Subject: Motor for our feeder axes

Hello,

We build label and parts feeders. Our open-loop stepper motors lose steps when a label jams, and the machine does not notice. We need a closed-loop stepper servo motor with a built-in encoder, 20,000 a year. We are aiming at 60 euros each.

It bolts to our existing plates, which have the NEMA 23 face: a 38.1 mm pilot, 1.6 mm high, and four M4 screws on a 47.14 mm square, driven from the motor's rear end. Our pulley needs an 8 h7 shaft standing 20.6 mm out of the flange face, with a flat 15 mm long and 7.5 mm across. To the sides and below, the motor must stay within the 57.2 mm frame square. Above, there is room up to 60 mm from the shaft's centre, rigid cable outlets included. Behind the flange face we have 115 mm, and the cables must not leave to the rear. The motor may weigh 1.3 kg.

The drive is ours and sits elsewhere. It runs on 24 V, feeds two phases with 3 A each and expects full steps of 1.8 degrees. It reads 10,000 counts a turn as 5 V line pairs, with an index that must fall on a full step. Our harness ends in a two-by-two Mini-Fit receptacle for power and a nine-way JST SM plug for signals.

We need 1.5 N m held at standstill, 1.25 N m at 300 rpm, and light rapid moves at up to 3,000 rpm. The belt pulls 52 N sideways, 3 mm from the shaft's tip, and there may be 10 N along the shaft either way. The axes are level, so nothing drops when the power is cut.

The machines index all day in dry, slightly dusty halls of up to 40 °C.

Regards,
Purchasing and machine design

## Design

## What the feeder axis asks

The drive fixes the motor type: two phases and 1.8° steps mean a hybrid stepper with 360 / (4 × 1.8) = 50 rotor teeth. The open questions are how to get 1.5 N m inside the frame, how to keep a very small air gap open, and how to read 0.036° per count cheaply.

The belt acts 24.6 mm ahead of the front bearing's centre, and the bearing centres are 66 mm apart. The front bearing therefore carries 52 × 90.6 / 66 = 71 N and the rear one 19 N.

## Torque inside a 57 mm square

| Choice | Alternative | Why it loses |
|---|---|---|
| Two magnets, four cores of 11 mm | One magnet, two cores | 1.5 N m needs 18 kPa of mean shear on 44 mm of core; two such cores need 35 kPa, and two of 22 mm would spread one ring's flux over twice the teeth |
| | Three magnets, six cores | Adds 24 mm: 127.5 mm against 115 |
| Bare stack clamped between two bells | Stack in a 2 mm tube | At 57.2 mm, leaves 1.35 mm of iron behind the slots; half a pole needs 2.9 |
| Cables leave upwards | To the rear | Not allowed; a 12 mm outlet would also reach 115.5 mm |
| Optical disc | Magnetic chip behind the shaft | A typical error of 0.3° is eight counts, and the rotor's stray field is close |

The stator has eight poles of six teeth. The poles are 5.8 mm wide, just over the six teeth together (6 × 0.91 = 5.5 mm), and 2.95 mm of iron lies behind the slots at the flats. The two magnet rings face each other, so the middle cores share one polarity and the outer ones the other. North and south teeth stand half a pitch apart. I estimate 1.6 to 2.1 N m at 3 A in both phases. This must be measured.

Four M3 × 70 screws clamp the stack, one in each arm of the cross-shaped section. The corner recesses run the whole length, so the customer's M4 screws and driver pass along the body.

## Keeping 0.07 mm of air open

The bore is 35.2 mm and the rotor 35.06 mm. Locating the bells by their screws would not do: M3 in 3.2 mm holes gives 0.1 mm of play, more than the gap. Instead, each bell has a turned rim that fits the stator's own bore. Rim and bearing seat are cut in one chucking.

An off-centre rotor is pulled further off. I estimate 5,900 N per mm, so a mean offset of 0.033 mm gives 195 N, shared by both bearings. The front 608 then sees about 170 N, against a dynamic rating of about 3.3 kN: (3,300 / 170)³ = 7,300 million turns, or 400,000 hours at 300 rpm.

The rear bearing is bonded against its shoulder. The front one slides, and a wave washer preloads both with 30 N, or 14 N if tolerances lengthen its space by 0.45 mm. Either exceeds the 10 N of thrust, so the shaft does not shift.

The shaft is weakest at the 7.7 mm undercut at the front bearing's shoulder. With the magnets' pull opposite to the belt's, which is the worst case, the bending moment there is 52 × 28.1 + (97 - 71) × 3.5 = 1,550 N mm, or 35 MPa. A torque of 1.5 N m adds 17 MPa of shear, together about 45 MPa before notch effect. Stainless 303 yields above 200 MPa. As the shaft turns, fatigue governs: even a notch factor of 3 gives 105 MPa of bending, against an endurance limit of about 240 MPa. It is also barely magnetic, so it does not short the magnets.

## Eight coils without hand wiring

Each pole carries 25 turns of 0.6 mm wire, 0.22 ohm. Four in series make 0.88 ohm, so both phases lose 2 × 3² × 0.88 = 16 W cold. Joining sixteen coil ends by hand does not suit 60 euros. The rear insulator therefore holds the ends upright under the holes of a ring-shaped board, which links them. The board's tab rises through a notch in the rear bell and takes the motor cable in a soldered connector.

## Reading 10,000 counts

A glass disc with 1,250 lines, twofold interpolation and four edges per cycle gives 10,000 counts. A bought through-beam module costs less to develop and align than our own optics. The disc's hub stops on a shaft shoulder and the module stands directly on its carrier, so the 0.35 mm gap needs no gauge. I estimate 0.28 to 0.60 mm over all tolerances; the module takes 0.26 to 0.64. That is close: the first motors must be measured, and the carrier's seat height corrected if the gap strays.

The module gives A, B and index on one line each, so by itself it would miss the 5 V pairs that the drive reads. A line driver on the encoder board makes the three pairs. It is 1.75 mm high and clears the disc by 1.8 mm, so the board still slides in under it.

The carrier is slotted and slides in sideways over the fitted disc. It turns 1° either way. Full steps lie 1.8° apart, so 0.9° is enough to bring the index onto one.

## Two cables in one seam

A hood on top joins the cover at a stepped seam. The seam clamps the necks of two strain reliefs, so finished cables with their plugs are laid in rather than threaded through. Square collars inside take pull and twist.

## Pieces and processes at 20,000 a year

A casting tool of, say, 40,000 euros costs 2 euros a motor in the first year, less than milling two bells from bar. The same reasoning favours a progressive die and moulds.

| Piece | Material | Process and what it asks |
|---|---|---|
| Front and rear bell | Aluminium A380 | Die-cast with draft; fits and faces turned |
| Stator sheets, 108 | M400-50A | Progressive die; pegs clinch the pack, bore honed |
| Rotor sheets, 88 | M400-50A | Same die, blanked from the stator's middle; ground |
| Slot insulators, 2 | PA6 V0 | Moulded, 0.6° draft |
| Coils, 8 | Copper | Needle-wound in place |
| Winding and encoder boards | FR4 | Etched |
| Insulating ring | PET | Die-cut |
| Shaft | Stainless 303 | Turned, milled, ground |
| Disc hub | Brass C360 | Turned in one chucking |
| Encoder carrier | PBT-GF30 | Moulded, brass inserts |
| Cover, hood | PC V0 | Moulded |
| Strain reliefs, 2 | TPE | Moulded onto the cables |

Bearings, magnets, washer, disc, module, line driver, connectors, cables and screws are bought. The magnets arrive unmagnetised, so the rotor can be pressed, filled with resin, ground and washed before it attracts chips.

## Assembly and service

1. Insulate and wind the stator; solder on the winding board.
2. Press the cores onto the shaft, with the magnets glued between them, fill with resin, grind, magnetise and fit the bearings.
3. Lay the insulating ring in the rear bell, then add stator, rotor, washer, front bell and tie screws.
4. Fit the disc and hub, slide in the encoder and set its index.
5. Connect the cables; fit cover, reliefs and hood.

The encoder can be replaced by removing hood and cover; the index must then be set again. The bonded bearing means that the motor itself is not opened in the field.

## Check against the brief

| Target | Verdict |
|---|---|
| NEMA 23 face, shaft and flat | Met: pilot 38.1 × 1.6, holes on 47.14, shaft 8 h7 × 20.6, flat 15 long and 7.5 across |
| M4 screws driven from the rear | Met; 5.6 mm from screw axis to wall, a cap head needs 3.5 |
| 57.2 mm square | Met, 56.4 |
| 60 mm above the shaft | Met, 52.9 over the strain reliefs |
| 115 mm length, no rear cables | Met, 103.5 |
| 1.3 kg | Met, 1.15 |
| 1.8° steps, two phases, both plugs | Met: 50 × 4 = 200 steps; Mini-Fit 2 × 2, nine-way JST SM |
| 10,000 counts, index on a full step | Met by layout, with a line driver for the 5 V pairs; gap to be tested |
| 1.5 N m held | To be tested |
| 1.25 N m at 300 rpm | In doubt: at an estimated 4 mH, 3 A takes 19 V; with 13 V of back-EMF (1.25 N m × 31.4 rad/s / 3 A) and 3 V of resistance, √(19² + 16²) = 25 V, just above the supply's 24 V. The turns per coil must be worked out again, then tested |
| 3,000 rpm | To be tested; about 0.2 N m expected; the module's maker must confirm 50 × 2,500 = 125 kHz |
| 52 N sideways | Met, 105 MPa at the shaft's notch against 240 |
| 10 N thrust | Met by at least 14 N of preload |
| All day at 40 °C, dry, slight dust | To be tested; bearing load leaves 400,000 hours |
| 60 euros | Not costed, which must be done before tools are ordered; served by the shared die, castings, winding board and bought module |

Trade-offs that I accept:

- At three sigma only about 0.025 mm of the air gap may remain.
- The shaft has no seal beyond the bearing shields.
- Without current only the detent torque holds the shaft.

Still open:

- The tightest core fit yields the steel next to the shaft and needs about 11 kN to press; a closer bore than H7 must be worked out.
- The bells may reach 75 to 105 °C, while the encoder's connector and both cables are rated for 105 °C. There is no temperature sensor, so the drive must limit the current. Please tell us whether it can; if not, the motor needs a sensor or parts rated higher.

What I do not accept is a burn: at 75 °C and more, the bells can hurt anyone who reaches in to clear a jammed label, and protection against that is missed. The frame square leaves only 0.4 mm a side and the cables have no heat to spare, so before release the feeder itself must get a screen between those hands and the motor, with the other sides left open to the air, and the heat test must be run with it fitted. You have to tell us from which side hands reach in and what the feeder can carry the screen on; its size and its distance from the motor must then be worked out. The model does not have this screen.

design.py (build123d, millimetres) builds the pieces and their assembly, and ends with product, the parts list, where each made piece names the folder of its shop programs. Its other words: bodies: what moves as one, the first standing still; joins: how the copies of a body hold; joints: a tree, each at 0 in the pose drawn; flexible: thin and springy; cables: drawn only; order: each copy with the way it comes from, and how far; show: about six seconds of the product at work; stands: false if it is held, hung or bolted down; mounted: what a wall, door or bench holds; in_place: wound, tied or threaded where it sits; carries: the load of its use; yearly: how many are made in a year; spec: the ratings, loads, sizes and flows of such a product; drives: what moves each axis; tools: tool points with their payload; tolerances: datums, sizes and fits that matter, by piece. Part 1 of 2:

FILE: design.py
"""Closed-loop hybrid stepper motor: NEMA 23, long stack, 1.5 N m, optical encoder of 10,000 counts.

Pieces are drawn in the motor's frame: Z runs along the shaft from the flange to the rear, Y points up.
"""
import functools
import math

from build123d import *


# Frame and flange (NEMA 23: hole pitch, pilot and shaft)
FRAME = 56.4
FLANGE_R = 1.5
EAR = 5
MOUNT_PITCH = 47.14
MOUNT_HOLE = 5
PILOT_D = 38.1
PILOT_H = 1.6
DISH_D = 28
DISH_DEPTH = 0.8
SHAFT_HOLE = 10
RECESS = 18  # from a centre plane to the wall of a corner recess
RECESS_R = 5
CORNER_R = 1.5
TIE_AT = (15.5, 25)  # one of four, in a pinwheel
TIE_HOLE = 3.2
TIE_LENGTH = 70
NOTCH_W = 7.2
NOTCH_DEPTH = 3.4

# Places along the axis
BELL_L = 13
SHEET = 0.5
STATOR_SHEETS = 108  # the die gauges the strip and adds or drops a sheet, so the stack comes within 0.25
STACK_L = STATOR_SHEETS * SHEET
STACK_MID = BELL_L + STACK_L / 2
STACK_END = BELL_L + STACK_L
MOTOR_END = STACK_END + BELL_L

# Inside of both bells
STOCK = 0.4  # left on the casting where it is turned
CAST_DRAFT = 1
CORE_DRAFT = 3
CAST_R = 0.8
BELL_FLOOR = 3.5
POCKET = 25.7  # from the axis to a side of the eight-sided room for the coils
RIM_H = 1.5
RIM_BORE = 31.6
BOSS_D = 26
LEAD_IN = 0.3
LEAD_NOTCH_W = 18
LEAD_NOTCH_DEPTH = 7.4
PAD_D = 6
PAD_AT = 7.4  # from the stator face to the pads that take the rear screws
REAR_HOLE = 9
REAR_PILOT_D, REAR_PILOT_H = 12, 1.5  # centres the encoder carrier
TIE_TAP_DEPTH, TIE_DRILL_DEPTH = 7.5, 9
PAD_TAP_DEPTH, PAD_DRILL_DEPTH = 6.6, 7.4
RIM_RELIEF = 0.25
SHOULDER_RELIEF = 0.8

# Bearings 608. The rear one is bonded in against its shoulder and fixes the shaft and the code disc both ways; the front one slides
BEARING_BORE, BEARING_D, BEARING_W = 8, 22, 7
INNER_RING_D, BALL_CIRCLE, BALL_D = 12.5, 15, 4
SEAT_D, BONDED_SEAT_D = 22.01, 22.02  # the middles of their bands
SEAT_RELIEF_D = 17.5
WAVE_D, WAVE_BORE, WAVE_T, WAVE_H = 21.6, 17.8, 0.3, 1.2  # has 0.85 of travel either way, for 0.45 from stack, bells, bearings and shaft

# Stator lamination
GROOVE_AT, GROOVE_W, GROOVE_DEPTH, GROOVE_R = 11.8, 2, 0.4, 0.3
STATOR_CHAMFER = 1.2
POLES = 8
POLE_TEETH = 6
BORE = 35.2
RIM_D = BORE  # the bells' rims are a transition fit in it, so the magnets' pull finds no play there
POLE_W = 5.8  # carries the flux of all six teeth
SHOE_BACK = 18.85
SLOT_BACK = 25.25
SLOT_MOUTH = 1.9
SLOT_R = 1.5
SLOT_BACK_R = 8
TOOTH_GAP, TOOTH_DEPTH = 1.3, 0.8

# Interlocks: each sheet's half-sheared pegs are clinched into the pits of the next, and a pierced sheet ends the pack
LOCK_D, LOCK_H, LOCK_TIGHT = 1.5, 0.25, 0.02
STATOR_LOCK_AT, ROTOR_LOCK_AT = 25.5, 12

# Rotor
ROTOR_TEETH = 50
TOOTH_PITCH = 360 / ROTOR_TEETH
ROTOR_TOOTH_DEPTH = 1.1
AIR_GAP = 0.07
ROTOR_D = BORE - 2 * AIR_GAP
CORE_SHEETS = 22
CORE_L = CORE_SHEETS * SHEET
CORE_BORE = 10.5  # H7
JIG_HOLE, JIG_AT = 3, 10  # two, each in line with a tooth: whichever way a core goes on the ram's pins, its teeth lie alike
MAGNET_D, MAGNET_BORE, MAGNET_L = 30, 10.6, 2  # centred by the shaft
ROTOR_L = 4 * CORE_L + 2 * MAGNET_L
ROTOR_START = STACK_MID - ROTOR_L / 2
BEARING_SPAN = 59  # between the shaft's shoulders
FRONT_SHOULDER, REAR_SHOULDER = STACK_MID - BEARING_SPAN / 2, STACK_MID + BEARING_SPAN / 2
FRONT_BEARING, REAR_BEARING = FRONT_SHOULDER - BEARING_W, REAR_SHOULDER

# Shaft
SHAFT_D = 7.99  # 8 h7
SHAFT_OUT = 20.6
SHAFT_CHAMFER = 0.5
FLAT_L, FLAT_DEPTH = 15, 0.5
SHAFT_ANGLE = 20
JOURNAL_D = 8.004  # 8 k5 in the bearings
COLLAR_D = 12  # stops the front bearing on one side and the cores on the other
CORE_SEAT_D, CORE_LEAD_D = 10.53, 10.4  # the press fit that takes the cores' torque, and its lead-in
UNDERCUT_W, UNDERCUT_DEPTH, SHOULDER_BREAK = 1, 0.15, 0.2  # at the ground shoulders
STUB_D, STUB_L, STUB_FLAT_L = 4.99, 8, 5.5
CENTRE_HOLE = 2.4

# Slot insulator
MOULD_DRAFT = 0.6
LINER_PLAY, LINER_WALL, LINER_L = 0.2, 0.8, 26.8
END_PLATE = 0.6
FENCE_H = 5.6  # holds the winding board 1 clear of the end turns
FENCE_BORE = 37.4
FENCE_OUT = 25.2
BED_START = 20  # from the axis to the coil's bed on the end plate
OCTAGON_R = 3.3
WIRE_NOTCH_W, WIRE_NOTCH_AT = 0.64, 19.4  # grips a coil's end and holds it upright under its hole in the board
FENCE_PEG_D, FENCE_PEG_H, FENCE_PEG_AT = 1.2, 1.5, 26.2  # they find the board before the coils' ends do

# Coil: 25 turns in six layers, 0.22 ohm; the first row is kept for its two ends
WIRE_D, ENAMEL = 0.6, 0.015
WIRE_PITCH = 0.64
LAYERS, ROWS = 6, 6
FIRST_ROW = 20.45  # from the axis
FIRST_LAYER = 4.5  # from the middle of the pole
FIRST_END_TURN = 1.05  # from the end of the stack
FIRST_BEND_R = 0.9
LEAN_FROM, LEAN_TO, TAIL = 1.2, 3.4, 7  # from the end of the stack: where an end leans into its notch, and where it is cut
COIL_START = (-FIRST_LAYER, WIRE_NOTCH_AT)
COIL_FINISH = (FIRST_LAYER + 2 * WIRE_PITCH, WIRE_NOTCH_AT)

# Winding board and the film behind it
RING_BOARD_T = 0.8
RING_BOARD_BORE, RING_BOARD_OUT = 37.2, 24.9
TAB_W, TAB_TOP = 16, 34.5
TAIL_HOLE = 1
PEG_NOTCH_W, PEG_NOTCH_PLAY = 1.4, 0.2
PHASE_AT, PHASE_PITCH, PHASE_HOLE, PHASE_PLUG_H = 31.5, 3.96, 1.7, 9  # board-in connector, four ways
PHASE_PINS = [((k - 1.5) * PHASE_PITCH, PHASE_AT) for k in range(4)]
FILM_T, FILM_BORE, FILM_OUT = 0.25, 37.6, 24.8

# Encoder, with heights from the rear bell's face
CARRIER_D, CARRIER_T = 51.6, 2
CARRIER_SLOT, CARRIER_FLARE = REAR_PILOT_D + 0.1, 1.5  # open to one side, so that the reader slides over the fitted disc
CARRIER_SCREW_AT, CARRIER_SCREW_ANGLES = 21, (0, 207)
CARRIER_SWING = 1  # degrees either way, to trim the index onto a full step
CARRIER_NOTCH_R = 4.1
POST_D, POST_H = 6.6, 4.5
READER_SEAT = 6.4  # the reader stands on the carrier itself, just clear of the board
INSERT_D, INSERT_L = 3.5, 4
BOARD_T, BOARD_D, BOARD_W, BOARD_SLOT, BOARD_NOTCH_R = 1.6, 47, 33, 10, 3.9
TONGUE_W, TONGUE_ROOT = 13.4, -9.8  # the part of the board that lies between the reader's seats
BOARD_HOLE = 2.7
BOARD_SCREWS = [(-12.5, 9.5), (12.5, 9.5)]
READER_AT = 15.75  # from the axis to its screws, for a 25.4 disc
READER_W, READER_H, READER_T, READER_BASE = 26.6, 11.4, 10.1, 2.8
READER_SLOT_AT, READER_SLOT, READER_GAP = 2.9, 1.8, 0.35  # the reader takes a gap of 0.26 to 0.64; the preload sets the shaft about 0.1 further back than drawn
READER_SCREWS = [(-10.48, -READER_AT), (10.48, -READER_AT)]
PEG_X, PEG_Y = 8.73, 3.73 - READER_AT
READER_PEGS = [(-PEG_X, PEG_Y), (PEG_X, PEG_Y)]
PEG_D, PEG_HOLE, PEG_H, PEG_SEAT_D = 2.3, 2.4, 1.8, 3.2
READER_PINS = [((k - 2) * 2.54, -20.3) for k in range(5)]  # ground, index, A, 5 V, B
READER_PIN_HOLE, READER_LEAD_AT = 1, 2
PICO_AT, PICO_PITCH, PICO_HOLE = 17.8, 1.25, 0.5  # Molex PicoBlade, nine ways
PICO_PINS = [((4 - k) * PICO_PITCH, PICO_AT) for k in range(9)]  # from pin 1
DRIVER_AT = 11  # from the axis to the middle of the line driver, which lies partly under the disc
DISC_D, DISC_BORE, DISC_T = 25.4, 8.04, 0.5
DISC_LINES, DISC_MARK = 100, 0.02
BOARD_TOP = POST_H + BOARD_T
DISC_BACK = READER_SEAT + READER_SLOT_AT + READER_GAP + DISC_T
HUB_D, HUB_L, HUB_BORE = 12.5, 5.4, 5
HUB_SPIGOT_D, HUB_SPIGOT_L = 8, 1.6
SET_SCREW_AT = 2.7
STUB_START = MOTOR_END + DISC_BACK - HUB_SPIGOT_L  # the hub stops on this shoulder, which sets the disc's gap
SHAFT_END = STUB_START + STUB_L

# Encoder cover and cable hood; lengths are from the rear bell's face
WALL = 2
COVER_L = 23.5
COVER_CORNER_R = 2.5
COVER_EDGE_R = 1.2
TOWER_L, TOWER_TOP = 19.5, 41
ROOT_R = 0.5  # inside corners of the mouldings
SEAM_AT, LEDGE = 10, 32.5
COVER_SCREW_AT = 17.3  # on both axes
COVER_SEAT_W, COVER_SEAT_DEPTH = 6.4, 3.5
TUBE_D, TUBE_BORE = 5.8, 2.9
HOOD_SCREWS = [(-15, 38), (15, 38)]
SCALLOP_R = 3.2
BLOCK_R = 2.9
HOOD_HOLE, HOOD_PILOT = 3.2, 2.4
HOOD_PLAY = 0.1
HOOD_EDGE_R, SCALLOP_EDGE_R = 0.8, 1

# Strain reliefs, cables and plugs
CABLE_D = 5
RELIEF_AT = 4.8
RELIEF_D, RELIEF_TIP_D, RELIEF_H = 8.8, 7.4, 12
RELIEF_NECK_D, RELIEF_COLLAR = 7, 1.6
RELIEF_COLLAR_W = 2 * RELIEF_AT - 0.2  # the two square collars keep each other from turning
RELIEF_SQUEEZE = 0.2  # a fifth of the neck's wall
RELIEF_SLOTS, RELIEF_FOOT, RELIEF_PITCH, RELIEF_SLOT, RELIEF_WEB = 4, 2, 2.4, 1.2, 2
RELIEF_BOTTOM = -WALL - 0.1 - RELIEF_COLLAR
JACKET_START, JACKET_OUT = RELIEF_BOTTOM - 0.5, RELIEF_H + 0.5  # the jacket runs right through the relief
SLEEVE_D, SLEEVE_L = 6, 20
MOTOR_PLUG_L, MOTOR_PLUG_KEY = 23, 1.6  # Mini-Fit, two by two at 4.2, with one corner cut off
ENCODER_PLUG_L = 17  # JST SM, nine ways at 2.5

LOW = (Align.CENTER, Align.CENTER, Align.MIN)
HIGH = (Align.CENTER, Align.CENTER, Align.MAX)


def slope(degrees):
    return math.tan(math.radians(degrees))


def turned(point, degrees):
    c, s = math.cos(math.radians(degrees)), math.sin(math.radians(degrees))
    return (point[0] * c - point[1] * s, point[0] * s + point[1] * c)


POLE_ANGLES = [k * 360 / POLES for k in range(POLES)]
TIES = [turned(TIE_AT, a) for a in (0, 90, 180, 270)]
COVER_SCREWS = [turned((COVER_SCREW_AT, COVER_SCREW_AT), a) for a in (0, 90, 180, 270)]
JIG_HOLES = [(0, -JIG_AT), (0, JIG_AT)]
SLOT_ANGLES = [a + 180 / POLES for a in POLE_ANGLES]
STATOR_LOCKS = [turned((0, STATOR_LOCK_AT), a) for a in POLE_ANGLES]
ROTOR_LOCKS = [turned((0, ROTOR_LOCK_AT), a) for a in (45, 135, 225, 315)]
FENCE_PEGS = [turned((0, FENCE_PEG_AT), a) for a in SLOT_ANGLES]
CARRIER_SCREWS = [turned((CARRIER_SCREW_AT, 0), a) for a in CARRIER_SCREW_ANGLES]
INSERTS = [*[(*p, READER_SEAT) for p in READER_SCREWS], *[(*p, POST_H) for p in BOARD_SCREWS]]
STATOR_GAP_ANGLES = [a + (k - POLE_TEETH / 2 + 1) * TOOTH_PITCH for a in POLE_ANGLES for k in range(POLE_TEETH - 1)]
COIL_TAILS = [turned(p, a) for a in POLE_ANGLES for p in (COIL_START, COIL_FINISH)]


# ---------------------------------------------------------------- shared outlines

@functools.cache
def frame_outline(corner_r=CORNER_R, inset=0, top=FRAME / 2):
    """The square with its four corner recesses; a higher top gives the cover's tower."""
    half, arm = FRAME / 2 - inset, RECESS - inset
    with BuildSketch() as outline:
        RectangleRounded(2 * half, 2 * arm, corner_r)
        with Locations((0, (top - FRAME / 2) / 2)):
            RectangleRounded(2 * arm, half + top - inset, corner_r)
        fillet([v for v in outline.vertices() if math.isclose(abs(v.X), arm) and math.isclose(abs(v.Y), arm)], RECESS_R + inset)
    return outline.sketch


def octagon(apothem, corner_r=OCTAGON_R):
    with BuildSketch() as outline:
        RegularPolygon(apothem, POLES, major_radius=False, rotation=180 / POLES)
        fillet(outline.vertices(), corner_r)
    return outline.sketch


def slot_corners(inset=0):
    """The winding slot to the right of the top pole, as (x, y, corner radius), from its mouth round to its mouth."""
    half = 180 / POLES
    side, shoe, back = POLE_W / 2 + inset, SHOE_BACK + inset, SLOT_BACK - inset
    tip = shoe * slope(half) - SLOT_MOUTH / 2 / math.cos(math.radians(half))
    left = [(*turned((-SLOT_MOUTH / 2, BORE / 2 - 1), -half), 0), (tip, shoe, 0.3), (side, shoe, SLOT_R - inset), (side, back, SLOT_R - inset)]
    right = [(*turned((-x, y), -2 * half), r) for x, y, r in reversed(left)]
    return [*left, (back * slope(half), back, SLOT_BACK_R - inset), *right]


def rounded_outline(corners):
    with BuildSketch() as outline:
        Polygon(*[c[:2] for c in reversed(corners)], align=None)
        for x, y, r in corners:
            if r:
                fillet(outline.vertices().sort_by_distance((x, y, 0))[0], r)
    return outline.sketch


def section(points):
    """A half section, as (radius, z), to revolve about Z."""
    with BuildSketch(Plane.XZ) as outline:
        Polygon(*points, align=None)
    return outline.sketch


def drafted(sketch, start, end, angle=MOULD_DRAFT, end_r=0):
    """The sketch extruded from one height to another, narrowing by its draft and rounded at its end."""
    way = (0, 0, math.copysign(1, end - start))
    prisms = []
    for face in (Pos(0, 0, start) * sketch).faces():
        with BuildPart() as prism:
            extrude(face, amount=abs(end - start), dir=way)
            draft([f for f in prism.faces() if abs(f.normal_at().Z) < 0.5], Plane((0, 0, start), z_dir=way), angle)
            if end_r:
                fillet(prism.faces().sort_by(Axis((0, 0, 0), way))[-1].edges(), end_r)
        prisms.append(prism.part)
    return prisms


# ---------------------------------------------------------------- bells

BOSS_TOP = FRONT_SHOULDER - BELL_L  # from the stator face, below it
REAR_SEAT_FLOOR = BOSS_TOP - BEARING_W
FRONT_SEAT_FLOOR = REAR_SEAT_FLOOR - WAVE_H
POCKET_FLOOR = BELL_FLOOR - BELL_L


def bell_room(seat_floor, hole_d, hole_end, pads=()):
    """What the die's core takes out of a bell whose stator face is z = 0 and whose floor lies below."""
    lean = slope(CORE_DRAFT)
    rim, rim_bore, boss, seat, hole = RIM_D / 2 + STOCK / 2, RIM_BORE / 2, BOSS_D / 2, SEAT_D / 2 - STOCK - 0.3, hole_d / 2 - STOCK
    groove_floor = POCKET_FLOOR - 0.3
    with BuildPart() as room:
        add(drafted(octagon(POCKET), STOCK, POCKET_FLOOR, CORE_DRAFT))
        with Locations((0, 0, POCKET_FLOOR)):
            Cone(rim + (RIM_H - POCKET_FLOOR) * lean, rim, RIM_H - POCKET_FLOOR, align=LOW, mode=Mode.SUBTRACT)
        fillet(room.faces().sort_by(Axis.Z)[0].edges(), CAST_R)
        if pads:
            with Locations([(*p, POCKET_FLOOR) for p in pads]):
                Cone(PAD_D / 2 + 0.3, PAD_D / 2, -PAD_AT - POCKET_FLOOR, align=LOW, mode=Mode.SUBTRACT)
        with BuildSketch(Plane.XZ) as inner:
            Polygon((0, hole_end), (hole - (seat_floor - hole_end) * lean, hole_end), (hole, seat_floor + STOCK), (seat, seat_floor + STOCK),
                    (seat + (BOSS_TOP - seat_floor) * lean, BOSS_TOP), (boss, BOSS_TOP), (boss + (BOSS_TOP - groove_floor) * lean, groove_floor),
                    (rim_bore - (RIM_H - groove_floor) * lean, groove_floor), (rim_bore, RIM_H), (0, RIM_H), align=None)
            fillet([v for v in inner.vertices() if math.isclose(v.Y, groove_floor) or math.isclose(v.X, seat)], CAST_R)
        revolve(axis=Axis.Z)
    return room.part


def bell_turning(seat_d, seat_floor):
    """What the lathe takes from the stator side: face, rim and bearing seat."""
    rim, seat = RIM_D / 2, seat_d / 2
    with BuildPart() as chips:
        revolve(section([(FRAME, 0), (FRAME, RIM_H), (rim - LEAD_IN, RIM_H), (rim, RIM_H - LEAD_IN), (rim, -RIM_RELIEF), (rim + 2, -RIM_RELIEF), (rim + 2, 0)]), Axis.Z)
        revolve(section([(0, seat_floor), (seat, seat_floor), (seat, BOSS_TOP - LEAD_IN), (seat + LEAD_IN, BOSS_TOP), (0, BOSS_TOP)]), Axis.Z)
    return chips.part


def pilot_turning(pilot_d, pilot_h):
    """What the lathe takes from the outer side: face and pilot."""
    face, pilot = -BELL_L, pilot_d / 2
    with BuildPart() as chips:
        revolve(section([(FRAME, face), (pilot, face), (pilot, face - pilot_h + LEAD_IN), (pilot - LEAD_IN, face - pilot_h), (FRAME, face - pilot_h)]), Axis.Z)
    return chips.part


def bell_rim():
    with BuildPart() as rim:
        with Locations((0, 0, POCKET_FLOOR)):
            Cone(RIM_D / 2 + STOCK / 2 + (RIM_H - POCKET_FLOOR) * slope(CORE_DRAFT), RIM_D / 2 + STOCK / 2, RIM_H - POCKET_FLOOR, align=LOW)
    return rim.part


FRONT_PARTING = NOTCH_DEPTH - BELL_L


def flange_outline():
    with BuildSketch() as outline:
        RectangleRounded(FRAME, FRAME, FLANGE_R)
    return outline.sketch


def tie_notches():
    with BuildSketch() as outline:
        with PolarLocations(0, 4), Locations((TIE_AT[0], TIE_AT[1] + 3)):
            SlotCenterToCenter(6, NOTCH_W, rotation=90)
    with BuildPart() as notches:
        add(drafted(outline.sketch, -BELL_L - STOCK, FRONT_PARTING, CORE_DRAFT))
        fillet(notches.edges().group_by(Axis.Z)[-1], 0.6)
    return notches.part


@functools.cache
def front_bell_skin():
    """The stator face is z = 0, the flange face z = -BELL_L; the die parts at the tie screws' seats."""
    face, pilot_face = -BELL_L, -BELL_L - PILOT_H
    with BuildPart() as skin:
        add(drafted(flange_outline(), FRONT_PARTING, face - STOCK, CAST_DRAFT))
        add(tie_notches(), mode=Mode.SUBTRACT)
        add(drafted(flange_outline(), FRONT_PARTING, face + EAR, CAST_DRAFT))
        add(drafted(frame_outline(), FRONT_PARTING, STOCK, CAST_DRAFT))
        with Locations((0, 0, pilot_face)):
            Cone(PILOT_D / 2 + STOCK, PILOT_D / 2 + STOCK + 0.1, PILOT_H, align=LOW)
            Cone(DISH_D / 2, DISH_D / 2 - DISH_DEPTH, DISH_DEPTH, align=LOW, mode=Mode.SUBTRACT)
    return skin.part


@functools.cache
def front_bell_casting():
    with BuildPart() as casting:
        add([front_bell_skin(), bell_rim()])
        add(bell_room(FRONT_SEAT_FLOOR, SHAFT_HOLE, DISH_DEPTH - BELL_L - PILOT_H), mode=Mode.SUBTRACT)
    return casting.part


@functools.cache
def make_front_bell():
    with BuildPart() as bell:
        add(front_bell_casting())
        add([bell_turning(SEAT_D, FRONT_SEAT_FLOOR), pilot_turning(PILOT_D, PILOT_H)], mode=Mode.SUBTRACT)
        Hole(SHAFT_HOLE / 2)
        with GridLocations(MOUNT_PITCH, MOUNT_PITCH, 2, 2):
            Hole(MOUNT_HOLE / 2)
        with Locations(TIES):
            Hole(TIE_HOLE / 2)
    return bell.part


# The rear bell is drawn like the front one, stator face up, and turned over about Y when it is fitted.
REAR_TIES = [(-x, y) for x, y in TIES]
REAR_PADS = [(-x, y) for x, y in COVER_SCREWS + CARRIER_SCREWS]


def rear_bell_skin():
    with BuildPart() as skin:
        add(drafted(frame_outline(), STOCK, -BELL_L - STOCK, CAST_DRAFT))
        with Locations((0, 0, -BELL_L - REAR_PILOT_H)):
            Cone(REAR_PILOT_D / 2 + STOCK, REAR_PILOT_D / 2 + STOCK + 0.1, REAR_PILOT_H, align=LOW)
    return skin.part


@functools.cache
def rear_bell_casting():
    with BuildPart() as casting:
        add(rear_bell_skin())
        add(bell_rim())
        add(bell_room(REAR_SEAT_FLOOR, REAR_HOLE, -BELL_L - REAR_PILOT_H, REAR_PADS), mode=Mode.SUBTRACT)
        with BuildSketch(Plane.XZ.offset(-FRAME / 2)) as notch:
            with Locations((0, STOCK)):
                Trapezoid(LEAD_NOTCH_W + 0.8, LEAD_NOTCH_DEPTH + STOCK, 90 - CORE_DRAFT, rotation=180, align=(Align.CENTER, Align.MIN))
            fillet(notch.vertices().group_by(Axis.Y)[0], CAST_R)
        extrude(amount=6, mode=Mode.SUBTRACT)
    return casting.part


@functools.cache
def make_rear_bell():
    with BuildPart() as bell:
        add(rear_bell_casting())
        add([bell_turning(BONDED_SEAT_D, REAR_SEAT_FLOOR), pilot_turning(REAR_PILOT_D, REAR_PILOT_H)], mode=Mode.SUBTRACT)
        with Locations((0, 0, REAR_SEAT_FLOOR)):
            Cylinder(SEAT_RELIEF_D / 2, SHOULDER_RELIEF, align=HIGH, mode=Mode.SUBTRACT)
        Hole(REAR_HOLE / 2)
        with Locations(REAR_TIES):
            Cylinder(3 / 2, TIE_TAP_DEPTH, align=HIGH, mode=Mode.SUBTRACT)  # M3
            Cylinder(2.5 / 2, TIE_DRILL_DEPTH, align=HIGH, mode=Mode.SUBTRACT)
        with Locations([(*p, -BELL_L) for p in REAR_PADS]):
            Cylinder(2.5 / 2, PAD_TAP_DEPTH, align=LOW, mode=Mode.SUBTRACT)  # M2.5
            Cylinder(2.05 / 2, PAD_DRILL_DEPTH, align=LOW, mode=Mode.SUBTRACT)
    return bell.part


# ---------------------------------------------------------------- stator

def interlocked(outline, locks):
    with BuildPart() as sheet:
        extrude(outline, amount=SHEET)
        with Locations(locks):
            Cylinder(LOCK_D / 2, LOCK_H, align=LOW, mode=Mode.SUBTRACT)
        with Locations([(*p, SHEET) for p in locks]):
            Cylinder((LOCK_D + LOCK_TIGHT) / 2, LOCK_H, align=LOW)
    return sheet.part


def pierced(outline, locks):
    with BuildPart() as sheet:
        extrude(outline, amount=SHEET)
        with Locations(locks):
            Hole(LOCK_D / 2)
    return sheet.part


def stator_corners():
    """The stator's outside, as (x, y, corner radius), clockwise; top and bottom have two grooves each."""
    half, side, c = FRAME / 2, GROOVE_W / 2, STATOR_CHAMFER
    groove = [(-side, half), (GROOVE_DEPTH - side, half - GROOVE_DEPTH), (side - GROOVE_DEPTH, half - GROOVE_DEPTH), (side, half)]
    grooves = [(x + at, y, GROOVE_R) for at in (-GROOVE_AT, GROOVE_AT) for x, y in groove]
    recess = [(RECESS - c, half, GROOVE_R), (RECESS, half - c, GROOVE_R), (RECESS, RECESS, RECESS_R), (half - c, RECESS, GROOVE_R), (half, RECESS - c, GROOVE_R)]
    return [(*turned(corner, -a), corner[2]) for a in (0, 90, 180, 270) for corner in (recess if a % 180 else grooves + recess)]


@functools.cache
def stator_outline():
    with BuildSketch() as outline:
        add(rounded_outline(stator_corners()))
        Circle(BORE / 2, mode=Mode.SUBTRACT)
        with PolarLocations(0, POLES):
            add(rounded_outline(slot_corners()), mode=Mode.SUBTRACT)
        with Locations([Rot(0, 0, a) * Pos(0, BORE / 2) for a in STATOR_GAP_ANGLES]):
            SlotOverall(2 * TOOTH_DEPTH, TOOTH_GAP, rotation=90, mode=Mode.SUBTRACT)
        with Locations(TIES):
            Circle(TIE_HOLE / 2, mode=Mode.SUBTRACT)
    return outline.sketch


def make_stator_lamination():
    return interlocked(stator_outline(), STATOR_LOCKS)


def make_stator_end_lamination():
    return pierced(stator_outline(), STATOR_LOCKS)


def liner_loft(top, inset):
    """A slot's outline, drawn in by inset at the stack's face and more by the draft toward the liner's tip."""
    with BuildPart() as body:
        loft([Pos(0, 0, z) * rounded_outline(liner_corners(inset - z * slope(MOULD_DRAFT), mouth=top > 0, z=z)) for z in (-LINER_L, top)], ruled=True)
    return body.part


def liner_corners(inset, mouth, z):
    corners = slot_corners(inset)
    if mouth:
        step = (z + LINER_L) * slope(MOULD_DRAFT) / math.cos(math.radians(180 / POLES))
        left = [(x - step, y, r) for x, y, r in corners[:2]]
        return [*left, *corners[2:-2], *[(*turned((-x, y), -360 / POLES), r) for x, y, r in reversed(left)]]
    return corners[1:-1]


@functools.cache
def insulator_liners():
    """The eight liners before they are cored."""
    with BuildPart() as liners:
        with PolarLocations(0, POLES):
            add(liner_loft(0, LINER_PLAY))
    return liners.part


def coil_beds():
    with BuildSketch() as beds:
        with PolarLocations(BED_START, POLES):
            Rectangle(SLOT_BACK - LINER_PLAY - LINER_WALL - BED_START, 2 * FIRST_LAYER, align=(Align.MIN, Align.CENTER))
    return beds.sketch


def wire_notches():
    with BuildSketch() as notches:
        with PolarLocations(0, POLES), Locations([(x, (y + FIRST_ROW) / 2) for x, y in (COIL_START, COIL_FINISH)]):
            SlotCenterToCenter(FIRST_ROW - WIRE_NOTCH_AT, WIRE_NOTCH_W, rotation=90)
    return notches.sketch


@functools.cache
def make_insulator():
    """The stack's face is z = 0; the liners point down and the fences up."""
    with BuildPart() as insulator:
        add(drafted(octagon(FENCE_OUT), 0, FENCE_H))
        Cone(FENCE_BORE / 2, FENCE_BORE / 2 + FENCE_H * slope(MOULD_DRAFT), FENCE_H, align=LOW, mode=Mode.SUBTRACT)
        add(insulator_liners())
        with PolarLocations(0, POLES):
            add(liner_loft(FENCE_H, LINER_PLAY + LINER_WALL), mode=Mode.SUBTRACT)
        add(drafted(coil_beds(), FENCE_H, END_PLATE), mode=Mode.SUBTRACT)
        add(drafted(wire_notches(), FENCE_H, END_PLATE), mode=Mode.SUBTRACT)
        with Locations([(*p, FENCE_H) for p in FENCE_PEGS]):
            Cone(FENCE_PEG_D / 2, FENCE_PEG_D / 2 - FENCE_PEG_H * slope(MOULD_DRAFT), FENCE_PEG_H, align=LOW)
        chamfer(insulator.edges().group_by(Axis.Z)[-1], LEAD_IN)
    return insulator.part


def coil_bends():
    """The square bends of the wire round the top pole, as (x, z, radius, row before, row after); the middle of the stack is z = 0."""
    bends, row = [], 0
    for layer in range(LAYERS):
        x, z, r = (v + layer * WIRE_PITCH for v in (FIRST_LAYER, STACK_L / 2 + FIRST_END_TURN, FIRST_BEND_R))
        rows = range(row + 1, ROWS) if layer % 2 == 0 else range(row - 1, 0, -1)
        for after in rows:
            between = (row + after) / 2
            step = WIRE_PITCH * (after == rows[-1])  # the last turn of a layer steps out to the next
            if step and layer == LAYERS - 1:
                return [*bends, (-x, -z, r, row, 0), (COIL_FINISH[0], -z, r, 0, 0)]
            bends += [(-x, -z, r, row, between), (x, -z, r, between, after), (x, z, r, after, after), (-x - step, z, r, after, after)]
            row = after


def coil_end(x):
    """The way of one end, from the slot up through its notch."""
    top = STACK_L / 2
    return [Vector(x, FIRST_ROW, top), Vector(x, FIRST_ROW, top + LEAN_FROM), Vector(x, WIRE_NOTCH_AT, top + LEAN_TO), Vector(x, WIRE_NOTCH_AT, top + TAIL)]


@functools.cache
def make_coil():
    headings = [Vector(0, 0, -1), Vector(1, 0, 0), Vector(0, 0, 1), Vector(-1, 0, 0)]
    start, finish = coil_end(COIL_START[0]), coil_end(COIL_FINISH[0])
    here = start[0]
    with BuildPart() as coil:
        with BuildLine() as way:
            FilletPolyline(start[::-1], radius=FIRST_BEND_R)
            for k, (x, z, r, *rows) in enumerate(coil_bends()):
                come, go = headings[k % 4], headings[(k + 1) % 4]
                entry, leave = (Vector(x, FIRST_ROW + row * WIRE_PITCH, z) + along * r for row, along in zip(rows, (-come, go)))
                Line(here, entry)
                if rows[0] == rows[1]:
                    TangentArc(entry, leave, tangent=come)
                else:
                    rise = Vector(0, leave.Y - entry.Y, 0)
                    helix = [entry + (come * math.sin(t * math.pi / 2) + go * (1 - math.cos(t * math.pi / 2))) * r + rise * t for t in (0.25, 0.5, 0.75)]
                    Spline(entry, *helix, leave, tangents=(come, go))
                here = leave
            FilletPolyline(here, *finish[1:], radius=FIRST_BEND_R)
        with BuildSketch(Plane(start[-1])):
            Circle(WIRE_D / 2 + ENAMEL)
        sweep(path=way.wire())
    return coil.part


def winding_board_outline():
    with BuildSketch() as outline:
        add(octagon(RING_BOARD_OUT))
        RectangleRounded(TAB_W, TAB_TOP, 1, align=(Align.CENTER, Align.MIN))
        fillet([v for v in outline.vertices() if math.isclose(abs(v.X), TAB_W / 2) and math.isclose(v.Y, RING_BOARD_OUT)], 0.8)
        Circle(RING_BOARD_BORE / 2, mode=Mode.SUBTRACT)
        with PolarLocations(FENCE_PEG_AT - PEG_NOTCH_PLAY + 1, POLES, start_angle=180 / POLES):
            SlotCenterToCenter(2, PEG_NOTCH_W, mode=Mode.SUBTRACT)
    return outline.sketch


def make_winding_board():
    with BuildPart() as board:
        extrude(winding_board_outline(), amount=RING_BOARD_T)
        with Locations(COIL_TAILS):
            Hole(TAIL_HOLE / 2)
        with Locations(PHASE_PINS):
            Hole(PHASE_HOLE / 2)
    return board.part


def make_insulating_ring():
    with BuildPart() as ring:
        extrude(octagon(FILM_OUT), amount=FILM_T)
        Hole(FILM_BORE / 2)
    return ring.part


# ---------------------------------------------------------------- rotor

@functools.cache
def tooth_gaps():
    with BuildSketch() as gaps:
        with PolarLocations(ROTOR_D / 2, ROTOR_TEETH, start_angle=90 + TOOTH_PITCH / 2):
            SlotOverall(2 * ROTOR_TOOTH_DEPTH, TOOTH_GAP)
        Circle(ROTOR_D / 2, mode=Mode.INTERSECT)
    return gaps.sketch


@functools.cache
def rotor_outline():
    with BuildSketch() as outline:
        Circle(ROTOR_D / 2)
        add(tooth_gaps(), mode=Mode.SUBTRACT)
        Circle(CORE_BORE / 2, mode=Mode.SUBTRACT)
        with Locations(JIG_HOLES):
            Circle(JIG_HOLE / 2, mode=Mode.SUBTRACT)
    return outline.sketch


def make_rotor_lamination():
    return interlocked(rotor_outline(), ROTOR_LOCKS)


def make_rotor_end_lamination():
    return pierced(rotor_outline(), ROTOR_LOCKS)


# Each core's start and turn: the outer ones are north, the middle ones south and half a tooth on.
CORES = [(0, 0), (CORE_L + MAGNET_L, TOOTH_PITCH / 2), (2 * CORE_L + MAGNET_L, TOOTH_PITCH / 2), (3 * CORE_L + 2 * MAGNET_L, 0)]
MAGNETS = [CORE_L, 3 * CORE_L + MAGNET_L]


def make_magnet():
    with BuildPart() as magnet:
        Cylinder(MAGNET_D / 2, MAGNET_L, align=LOW)
        Hole(MAGNET_BORE / 2)
        chamfer(magnet.edges().filter_by(GeomType.CIRCLE), 0.2)
    return magnet.part


def make_rotor_resin():
    with BuildPart() as resin:
        with Locations([(0, 0, z) for z in MAGNETS]):
            Cylinder(ROTOR_D / 2 - 0.05, MAGNET_L, align=LOW)
        Hole(MAGNET_D / 2)
        for z, angle in CORES:
            extrude(Location((0, 0, z), (0, 0, angle)) * tooth_gaps(), amount=CORE_L)
    return resin.part


CORE_SEAT_END = ROTOR_START + ROTOR_L + 0.5
UNDERCUTS = [(JOURNAL_D, FRONT_SHOULDER - UNDERCUT_W), (CORE_SEAT_D, ROTOR_START), (JOURNAL_D, REAR_SHOULDER)]  # the diameter that each is cut in, and its start


def shaft_lengths():
    """The three ground lengths before the stub, each as (radius, z): output end, core seat and rear journal."""
    r, journal, seat, lead = SHAFT_D / 2, JOURNAL_D / 2, CORE_SEAT_D / 2, CORE_LEAD_D / 2
    return ([(r, SHAFT_CHAMFER - SHAFT_OUT), (r, FRONT_BEARING - 1.5), (journal, FRONT_BEARING - 0.5), (journal, FRONT_SHOULDER)],
            [(seat, ROTOR_START), (seat, CORE_SEAT_END), (lead, CORE_SEAT_END + 1.5), (lead, REAR_SHOULDER - SHOULDER_BREAK)],
            [(journal, REAR_SHOULDER), (journal, REAR_BEARING + BEARING_W + 0.5), (r, REAR_BEARING + BEARING_W + 1.5), (r, STUB_START - LEAD_IN)])


def make_shaft():
    """The flange face is z = 0."""
    r, stub, collar = SHAFT_D / 2, STUB_D / 2, COLLAR_D / 2
    output, seat, rear = shaft_lengths()
    with BuildPart() as shaft:
        revolve(section([(0, -SHAFT_OUT), (r - SHAFT_CHAMFER, -SHAFT_OUT), *output,
                         (collar - LEAD_IN, FRONT_SHOULDER), (collar, FRONT_SHOULDER + LEAD_IN), (collar, ROTOR_START), *seat,
                         (CORE_LEAD_D / 2 - SHOULDER_BREAK, REAR_SHOULDER), *rear, (r - LEAD_IN, STUB_START),
                         (stub, STUB_START), (stub, SHAFT_END - LEAD_IN), (stub - LEAD_IN, SHAFT_END),
                         (CENTRE_HOLE / 2, SHAFT_END), (0, SHAFT_END - CENTRE_HOLE / 2 / slope(30))]), Axis.Z)
        for d, z in UNDERCUTS:
            with BuildSketch(Plane.XZ):
                with Locations((d / 2 - UNDERCUT_DEPTH, z)):
                    Rectangle(2 * UNDERCUT_DEPTH, UNDERCUT_W, align=Align.MIN)
            revolve(axis=Axis.Z, mode=Mode.SUBTRACT)
        with Locations((0, r - FLAT_DEPTH, -SHAFT_OUT)):
            Box(SHAFT_D, 1, FLAT_L, align=(Align.CENTER, Align.MIN, Align.MIN), mode=Mode.SUBTRACT)
        with Locations((0, HUB_BORE / 2 - FLAT_DEPTH, SHAFT_END)):
            Box(SHAFT_D, 1, STUB_FLAT_L, align=(Align.CENTER, Align.MIN, Align.MAX), mode=Mode.SUBTRACT)
    return shaft.part


def make_inner_ring():
    with BuildPart() as ring:
        Cylinder(INNER_RING_D / 2, BEARING_W, align=LOW)
        Hole(BEARING_BORE / 2)
        chamfer(ring.edges().filter_by(GeomType.CIRCLE).sort_by(SortBy.RADIUS)[:2], LEAD_IN)
        with Locations((0, 0, BEARING_W / 2)):
            Torus(BALL_CIRCLE / 2, BALL_D / 2 + 0.01, mode=Mode.SUBTRACT)
    return ring.part


def make_outer_ring():
    """With its balls and shields"""
    with BuildPart() as ring:
        Cylinder(BEARING_D / 2, BEARING_W, align=LOW)
        Hole(INNER_RING_D / 2 + 0.1)
        with Locations((0, 0, 0), (0, 0, BEARING_W - 0.3)):
            Cylinder(BEARING_D / 2 - 1.75, 0.3, align=LOW, mode=Mode.SUBTRACT)
        chamfer(ring.edges().filter_by(GeomType.CIRCLE).sort_by(SortBy.RADIUS)[-2:], LEAD_IN)
        with Locations((0, 0, BEARING_W / 2)):
            Torus(BALL_CIRCLE / 2, BALL_D / 2)
    return ring.part


def wave(radius):
    high = (WAVE_H - WAVE_T) / 2
    return Edge.make_spline([(*turned((radius, 0), a), high + high * math.cos(math.radians(3 * a))) for a in range(0, 360, 10)], periodic=True)


def make_wave_washer():
    """2.06 high when free: it presses with 30 N."""
    with BuildPart() as washer:
        extrude(Face.make_surface_from_curves(wave(WAVE_BORE / 2), wave(WAVE_D / 2)), amount=WAVE_T, dir=(0, 0, 1))
    return washer.part


# ---------------------------------------------------------------- encoder

def make_hub():
    """The shoulder that carries the disc is z = 0."""
    with BuildPart() as hub:
        Cylinder(HUB_D / 2, HUB_L, align=LOW)
        Cylinder(HUB_SPIGOT_D / 2, HUB_SPIGOT_L, align=HIGH)
        Hole(HUB_BORE / 2)
        chamfer(hub.faces().sort_by(Axis.Z)[0].edges() + hub.faces().sort_by(Axis.Z)[-1].edges(), LEAD_IN)
        with Locations(Location((0, 0, SET_SCREW_AT), (-90, 0, 0))):
            Cylinder(3 / 2, HUB_D, align=LOW, mode=Mode.SUBTRACT)
    return hub.part


def make_code_disc():
    """The lines lie on z = 0, toward the detector."""
    with BuildPart() as disc:
        Cylinder(DISC_D / 2, DISC_T, align=LOW)
        Hole(DISC_BORE / 2)
        with BuildSketch():
            with PolarLocations(11, DISC_LINES):
                Rectangle(1.6, 0.35)
            with Locations((0, -9.2)):  # the index
                Rectangle(0.35, 1.2)
        extrude(amount=DISC_MARK, mode=Mode.SUBTRACT)
    return disc.part


def make_reader():
    """Through-beam module, with its leads bent to the board; its seat is z = 0."""
    base = -READER_AT - READER_BASE
    with BuildPart() as reader:
        with BuildSketch() as outline:
            with Locations((0, base)):
                Rectangle(READER_W, READER_H, align=(Align.CENTER, Align.MIN))
            chamfer(outline.vertices().group_by(Axis.Y)[-1], 5.5)
            fillet(outline.vertices().group_by(Axis.Y)[0], 1)
        extrude(amount=READER_T)
        with Locations((0, 0, READER_SLOT_AT)):
            Box(READER_W, DISC_D + 1.2, READER_SLOT, align=LOW, mode=Mode.SUBTRACT)
        with Locations(READER_SCREWS):
            Hole(2.77 / 2)
        with Locations(READER_PEGS):
            Cylinder(PEG_HOLE / 2, 2.4, align=LOW, mode=Mode.SUBTRACT)
        with Locations((0, -READER_AT, READER_T)), GridLocations(12.7, 0, 2, 1):
            Hole(PEG_HOLE / 2, 2.2)
        with Locations([(*p, READER_LEAD_AT) for p in READER_PINS]):
            Box(0.64, 0.64, READER_LEAD_AT + READER_SEAT - POST_H + 0.8, align=HIGH)
            Box(0.64, 2, 0.64, align=(Align.CENTER, Align.MIN, Align.MAX))
    return reader.part


def open_slot(width):
    """From the axis out to the side that goes first."""
    with BuildSketch() as slot:
        with Locations((-FRAME / 2, 0)):
            SlotCenterToCenter(FRAME, width)
    return slot.sketch


def reader_seats():
    with BuildSketch() as seats:
        with Locations(READER_SCREWS):
            Circle(POST_D / 2)
        for screw, peg in zip(READER_SCREWS, READER_PEGS):
            SlotCenterPoint((Vector(screw) + Vector(peg)) / 2, peg, PEG_SEAT_D)
    return seats.sketch


def make_carrier():
    """The rear bell's face is z = 0."""
    lean = POST_H * slope(MOULD_DRAFT)
    with BuildPart() as carrier:
        with BuildSketch() as plate:
            Circle(CARRIER_D / 2)
            add(open_slot(CARRIER_SLOT), mode=Mode.SUBTRACT)
            chamfer(plate.vertices().group_by(Axis.X)[0], CARRIER_FLARE)
            for a in CARRIER_SCREW_ANGLES:
                SlotArc(Edge.make_circle(CARRIER_SCREW_AT, start_angle=a - CARRIER_SWING, end_angle=a + CARRIER_SWING), TUBE_BORE, mode=Mode.SUBTRACT)
        extrude(amount=CARRIER_T)
        with Locations([(*p, CARRIER_T) for p in BOARD_SCREWS]):
            Cone(POST_D / 2 + lean, POST_D / 2, POST_H - CARRIER_T, align=LOW)
        with BuildSketch(Plane.XY.offset(CARRIER_T)):  # the rib under the board's tongue
            with Locations((0, -READER_AT)):
                SlotOverall(TONGUE_W - 4, CARRIER_T)
        extrude(amount=POST_H - CARRIER_T, taper=MOULD_DRAFT)
        fillet([e for wire in carrier.faces().filter_by(Plane.XY).filter_by_position(Axis.Z, CARRIER_T - 0.1, CARRIER_T + 0.1)[0].inner_wires()
                if abs(wire.center().X) < BOARD_W / 2 for e in wire.edges()], ROOT_R)
        add(drafted(reader_seats(), CARRIER_T, READER_SEAT))
        with Locations([(*p, READER_SEAT) for p in READER_PEGS]):
            Cone(PEG_D / 2, PEG_D / 2 - 0.02, PEG_H, align=LOW)
        chamfer(carrier.edges().group_by(Axis.Z)[-1], LEAD_IN)
        with Locations(COVER_SCREWS):
            Cone(CARRIER_NOTCH_R, CARRIER_NOTCH_R + READER_SEAT * slope(MOULD_DRAFT), READER_SEAT, align=LOW, mode=Mode.SUBTRACT)
        with Locations(INSERTS):
            Hole(INSERT_D / 2, INSERT_L)
            Hole(TUBE_BORE / 2)
    return carrier.part


def encoder_board_outline():
    with BuildSketch() as outline:
        Circle(BOARD_D / 2)
        Rectangle(BOARD_W, BOARD_D + 1, mode=Mode.INTERSECT)
        with Locations(COVER_SCREWS):
            Circle(BOARD_NOTCH_R, mode=Mode.SUBTRACT)
        add(open_slot(BOARD_SLOT), mode=Mode.SUBTRACT)
        with Locations((-TONGUE_W / 2, 0)):
            Rectangle(BOARD_W, BOARD_D, align=Align.MAX, mode=Mode.SUBTRACT)
        with Locations((TONGUE_W / 2, TONGUE_ROOT)):
            RectangleRounded(BOARD_W, BOARD_D, 1, align=(Align.MIN, Align.MAX), mode=Mode.SUBTRACT)
    return outline.sketch


def make_encoder_board():
    with BuildPart() as board:
        extrude(encoder_board_outline(), amount=BOARD_T)
        for places, d in ((BOARD_SCREWS, BOARD_HOLE), (READER_PINS, READER_PIN_HOLE), (PICO_PINS, PICO_HOLE)):
            with Locations(places):
                Hole(d / 2)
    return board.part


# ---------------------------------------------------------------- cover, hood and strain relief

def corner_blocks(r, inset=0):
    """The two upper corners of hood and tower, cut off round the hood screws."""
    x, y = HOOD_SCREWS[1]
    with BuildSketch() as blocks:
        with Locations((-x - 10, y + 10), (x + 10, y + 10)):
            RectangleRounded(20 + 2 * r, 20 + 2 * r, r)
    return blocks.sketch


def screw_seats(width):
    with BuildSketch() as seats:
        with PolarLocations(math.hypot(COVER_SCREW_AT, COVER_SCREW_AT) + 4, 4, start_angle=45):
            SlotCenterToCenter(8, width)
    return seats.sketch


def seam_step(play=0):
    """What lies on the hood's side of the stepped seam."""
    ledge = LEDGE + play
    with BuildPart() as step:
        with BuildSketch(Plane.YZ):
            Polygon((ledge, 0), (ledge + SEAM_AT * slope(1), SEAM_AT), (2 * TOWER_TOP, SEAM_AT), (2 * TOWER_TOP, 0), align=None)
        extrude(amount=FRAME, both=True)
    return step.part


def relief_holes():
    with BuildPart() as holes:
        with Locations([Location((x, TOWER_TOP - WALL / 2, SEAM_AT), (90, 0, 0)) for x in (-RELIEF_AT, RELIEF_AT)]):
            Cylinder(RELIEF_NECK_D / 2 - RELIEF_SQUEEZE, 2 * WALL)
    return holes.part


@functools.cache
def cover_skin():
    with BuildPart() as body:
        add(drafted(frame_outline(COVER_CORNER_R), 0, COVER_L))
        fillet(body.faces().sort_by(Axis.Z)[-1].edges(), COVER_EDGE_R)
    with BuildPart() as tower:
        add(drafted(frame_outline(COVER_CORNER_R, top=TOWER_TOP), 0, TOWER_L))
        split(bisect_by=Plane.XZ.offset(-RECESS - RECESS_R - 1), keep=Keep.BOTTOM)
        fillet(tower.faces().sort_by(Axis.Z)[-1].edges().sort_by(Axis.Y)[1:], COVER_EDGE_R)
    with BuildPart() as skin:
        add([body.part, tower.part])
        add(drafted(screw_seats(COVER_SEAT_W), COVER_L, COVER_L - COVER_SEAT_DEPTH, 2), mode=Mode.SUBTRACT)
    return skin.part


@functools.cache
def cover_room():
    floor = COVER_L - WALL
    with BuildPart() as room:
        add(drafted(frame_outline(CAST_R, WALL), 0, floor, end_r=ROOT_R))
        add(drafted(frame_outline(CAST_R, WALL, TOWER_TOP), 0, TOWER_L - WALL, end_r=ROOT_R))
        add(drafted(screw_seats(COVER_SEAT_W + 3), floor, COVER_L - COVER_SEAT_DEPTH - 1.3, 2), mode=Mode.SUBTRACT)
        add(drafted(screw_seats(TUBE_D), floor, 0), mode=Mode.SUBTRACT)
        add(drafted(corner_blocks(BLOCK_R), floor, SEAM_AT), mode=Mode.SUBTRACT)
        with Locations(COVER_SCREWS):
            Cone(TUBE_BORE / 2 + 0.1, TUBE_BORE / 2 - 0.1, COVER_L - COVER_SEAT_DEPTH, align=LOW)
        with Locations([(*p, SEAM_AT) for p in HOOD_SCREWS]):
            Cone(HOOD_PILOT / 2 + 0.04, HOOD_PILOT / 2 - 0.04, TOWER_L - SEAM_AT - WALL, align=LOW)
            Cone(HOOD_HOLE / 2, HOOD_PILOT / 2, 0.4, align=LOW)
    return room.part


@functools.cache
def make_encoder_cover():
    with BuildPart() as cover:
        add(cover_skin())
        add([cover_room(), seam_step(), relief_holes()], mode=Mode.SUBTRACT)
    return cover.part


HOOD_SHRINK = SEAM_AT * slope(MOULD_DRAFT)  # the tower's draft at the seam


def hood_outline(inset=0):
    half, top = RECESS - HOOD_SHRINK - inset, TOWER_TOP - HOOD_SHRINK - inset
    bottom = FRAME / 2 + HOOD_PLAY - 2 * inset
    with BuildSketch() as outline:
        with Locations((0, bottom)):
            Rectangle(2 * half, top - bottom, align=(Align.CENTER, Align.MIN))
        fillet(outline.vertices().group_by(Axis.Y)[-1], CAST_R if inset else COVER_CORNER_R - HOOD_SHRINK)
    return outline.sketch


@functools.cache
def hood_skin():
    with BuildPart() as skin:
        add(drafted(hood_outline(), SEAM_AT, -BELL_L))
        add(drafted(corner_blocks(SCALLOP_R), -BELL_L, 0), mode=Mode.SUBTRACT)
        brinks = [e for e in skin.edges() if math.isclose(e.center().Z, -BELL_L / 2, abs_tol=0.1) and e.center().Y > LEDGE]
        fillet([e for e in brinks if e.center().Y > TOWER_TOP - 0.5 or abs(e.center().X) > RECESS - 0.5], SCALLOP_EDGE_R)
        fillet(skin.faces().sort_by(Axis.Z)[0].edges().sort_by(Axis.Y)[1:], HOOD_EDGE_R)
    return skin.part

@functools.cache
def hood_room():
    with BuildPart() as room:
        add(drafted(hood_outline(WALL), SEAM_AT, WALL - BELL_L, end_r=ROOT_R))
        add(drafted(corner_blocks(BLOCK_R), 0, SEAM_AT), mode=Mode.SUBTRACT)
        add(drafted(corner_blocks(SCALLOP_R + WALL - 0.2), -BELL_L, WALL), mode=Mode.SUBTRACT)
        with Locations(HOOD_SCREWS):
            Cone(HOOD_HOLE / 2 - 0.05, HOOD_HOLE / 2 + 0.06, SEAM_AT, align=LOW)
        with BuildSketch(Plane.YZ):
            Polygon((FRAME / 2, -HOOD_PLAY), (LEDGE + HOOD_PLAY, -HOOD_PLAY), (LEDGE + HOOD_PLAY + SEAM_AT * slope(1), SEAM_AT), (FRAME / 2, SEAM_AT), align=None)
        extrude(amount=FRAME / 2, both=True)
    return room.part


@functools.cache
def make_cable_hood():
    with BuildPart() as hood:
        add(hood_skin())
        add([hood_room(), relief_holes()], mode=Mode.SUBTRACT)
    return hood.part


def relief_skin():
    """The hood's top is z = 0."""
    with BuildPart() as skin:
        Cone(RELIEF_D / 2, RELIEF_TIP_D / 2, RELIEF_H, align=LOW)
        fillet(skin.edges().sort_by(Axis.Z)[-1], 0.4)
        Cylinder(RELIEF_NECK_D / 2, WALL + 0.1, align=HIGH)
        with BuildSketch(Plane.XY.offset(RELIEF_BOTTOM)):
            RectangleRounded(RELIEF_COLLAR_W, RELIEF_D, 2 * ROOT_R)
        extrude(amount=RELIEF_COLLAR)
        for k in range(RELIEF_SLOTS):
            with BuildSketch(Plane.XY.offset(RELIEF_FOOT + k * RELIEF_PITCH)):
                Circle(RELIEF_D)
                Rectangle(2 * RELIEF_D, RELIEF_WEB, rotation=90 * k, mode=Mode.SUBTRACT)
            extrude(amount=RELIEF_SLOT, mode=Mode.SUBTRACT)
    return skin.part


def make_strain_relief():
    with BuildPart() as relief:
        add(relief_skin())
        Hole(CABLE_D / 2)
    return relief.part


# ---------------------------------------------------------------- bought connectors and fasteners

def make_cable_end():
    """The straight length of a cable that its strain relief is moulded onto."""
    with BuildPart() as cable:
        with Locations((0, 0, JACKET_START)):
            Cylinder(CABLE_D / 2, JACKET_OUT - JACKET_START, align=LOW)
    return cable.part


def make_winding_plug():
    """Board-in connector: its pins are crimped on the cores and soldered in the board, so it has no sliding contact. The board's top is z = 0."""
    with BuildPart() as plug:
        with Locations((0, PHASE_AT)):
            Box(TAB_W, 4.6, PHASE_PLUG_H, align=LOW)
        chamfer(plug.edges().filter_by(Axis.Z).group_by(Axis.X)[0].sort_by(Axis.Y)[-1], 0.8)  # marks pin 1
        with Locations([(*p, PHASE_PLUG_H) for p in PHASE_PINS]):
            Box(2.6, 3, 3, align=HIGH, mode=Mode.SUBTRACT)
        with Locations(PHASE_PINS):
            Cylinder(PHASE_HOLE / 2 - 0.1, RING_BOARD_T + 1.8, align=HIGH)
        chamfer(plug.edges().group_by(Axis.Z)[0], LEAD_IN)
    return plug.part


def make_encoder_header():
    """Molex 53048-0910; the board's top is z = 0 and its mouth looks up."""
    with BuildPart() as header:
        with Locations((0, PICO_AT + 1.7)):
            Box(13, 5.5, 3.5, align=LOW)
        with Locations((0, PICO_AT + 3, 0.5)):
            Box(11.8, 3, 2.5, align=LOW, mode=Mode.SUBTRACT)
        with Locations((0, PICO_AT + 3, 3)):  # the keyway
            Box(8, 3, 0.5, align=LOW, mode=Mode.SUBTRACT)
        with Locations(PICO_PINS):
            Box(0.32, 0.32, 2.3, align=HIGH)
    return header.part


def make_board_plug():
    """Molex 51021-0900, in its place in the header."""
    with BuildPart() as plug:
        with Locations((0, PICO_AT + 3.6, 0.55)):
            Box(11.7, 4.2, 2.4, align=LOW)
            Box(7.8, 4.2, 2.9, align=LOW)
        with Locations((0, PICO_AT + 5.2, 0.3)):
            Box(13, 1, 3.15, align=LOW)
        with Locations([(x, PICO_AT + 5.2, 1.75) for x, _ in PICO_PINS]):
            Box(1, 2, 1.2, mode=Mode.SUBTRACT)
    return plug.part


def make_line_driver():
    """SO-16 case; the board's top is z = 0."""
    with BuildPart() as driver:
        with Locations((0, 0, 0.15)):
            Box(9.9, 3.9, 1.6, align=LOW)
        with GridLocations(1.27, 4.4, 8, 2):
            Box(0.4, 0.6, 0.9, align=LOW)
        with GridLocations(1.27, 5.2, 8, 2):
            Box(0.4, 0.8, 0.2, align=LOW)
    return driver.part


MOTOR_CAVITIES = [(x, y) for x in (-2.1, 2.1) for y in (-2.1, 2.1)]
ENCODER_CAVITIES = [((k - 4) * 2.5, 0) for k in range(9)]


def make_motor_plug():
    """Four-way Mini-Fit plug; the wires enter at z = 0."""
    with BuildPart() as plug:
        Box(9.6, 9.6, MOTOR_PLUG_L - 11, align=LOW)
        with BuildSketch(Plane.XY.offset(MOTOR_PLUG_L)) as shroud:
            Rectangle(11.4, 10.2)
            chamfer(shroud.vertices().group_by(Axis.X)[0].sort_by(Axis.Y)[-1], MOTOR_PLUG_KEY)
        extrude(amount=-11)
        with Locations((-6, 3.3), (6, 3.3)):  # finger grips
            Box(2.8, 3, 10, align=LOW)
        with BuildSketch(Plane.XZ):  # the ramp for the mate's latch
            Polygon((5.7, MOTOR_PLUG_L - 0.5), (5.7, MOTOR_PLUG_L - 3.5), (7.1, MOTOR_PLUG_L - 3.5), align=None)
        extrude(amount=1.7, both=True)
        with BuildSketch(Plane.XY.offset(MOTOR_PLUG_L)) as mouths:
            with GridLocations(5.1, 4.6, 2, 2):
                Rectangle(4.7, 4.2)
            chamfer(mouths.vertices().group_by(Axis.X)[0].sort_by(Axis.Y)[-1], MOTOR_PLUG_KEY - 0.4)
        extrude(amount=-10, mode=Mode.SUBTRACT)
        with Locations(MOTOR_CAVITIES):
            Box(3.6, 3.6, 6, align=LOW, mode=Mode.SUBTRACT)
        with Locations([(*p, MOTOR_PLUG_L - 10) for p in MOTOR_CAVITIES]):
            Box(1.1, 1.1, 7, align=LOW)
    return plug.part


def make_encoder_plug():
    """Nine-way JST SM receptacle; the wires enter at z = 0."""
    with BuildPart() as plug:
        Box(24.5, 5.5, ENCODER_PLUG_L, align=LOW)
        Box(25.2, 6.1, 1.2, align=LOW)
        with Locations((0, -1, ENCODER_PLUG_L)):
            Box(25.6, 7.8, 7.5, align=HIGH)
            Box(26, 5, 2.5, align=HIGH, mode=Mode.SUBTRACT)
            Box(23.6, 5, 6.5, align=HIGH, mode=Mode.SUBTRACT)
        with Locations((0, -4, ENCODER_PLUG_L)):  # the slot for the mate's latch
            Box(3.5, 2, 6.5, align=HIGH, mode=Mode.SUBTRACT)
        with Locations(ENCODER_CAVITIES):
            Box(1.9, 3, 5, align=LOW, mode=Mode.SUBTRACT)
        with Locations([(x, -0.5, ENCODER_PLUG_L - 6.5) for x, _ in ENCODER_CAVITIES]):
            Box(0.6, 1.2, 5, align=LOW)
    return plug.part


def make_sleeve():
    """Shrunk over the jacket, and wider where the cores leave it at z = SLEEVE_L."""
    bore, r = CABLE_D / 2, SLEEVE_D / 2
    with BuildPart() as sleeve:
        revolve(section([(bore, 0), (r, 0), (r, 12), (r + 0.5, 13), (r + 0.3, SLEEVE_L), (bore + 0.3, SLEEVE_L), (bore + 0.5, 13), (bore, 12)]), Axis.Z)
    return sleeve.part
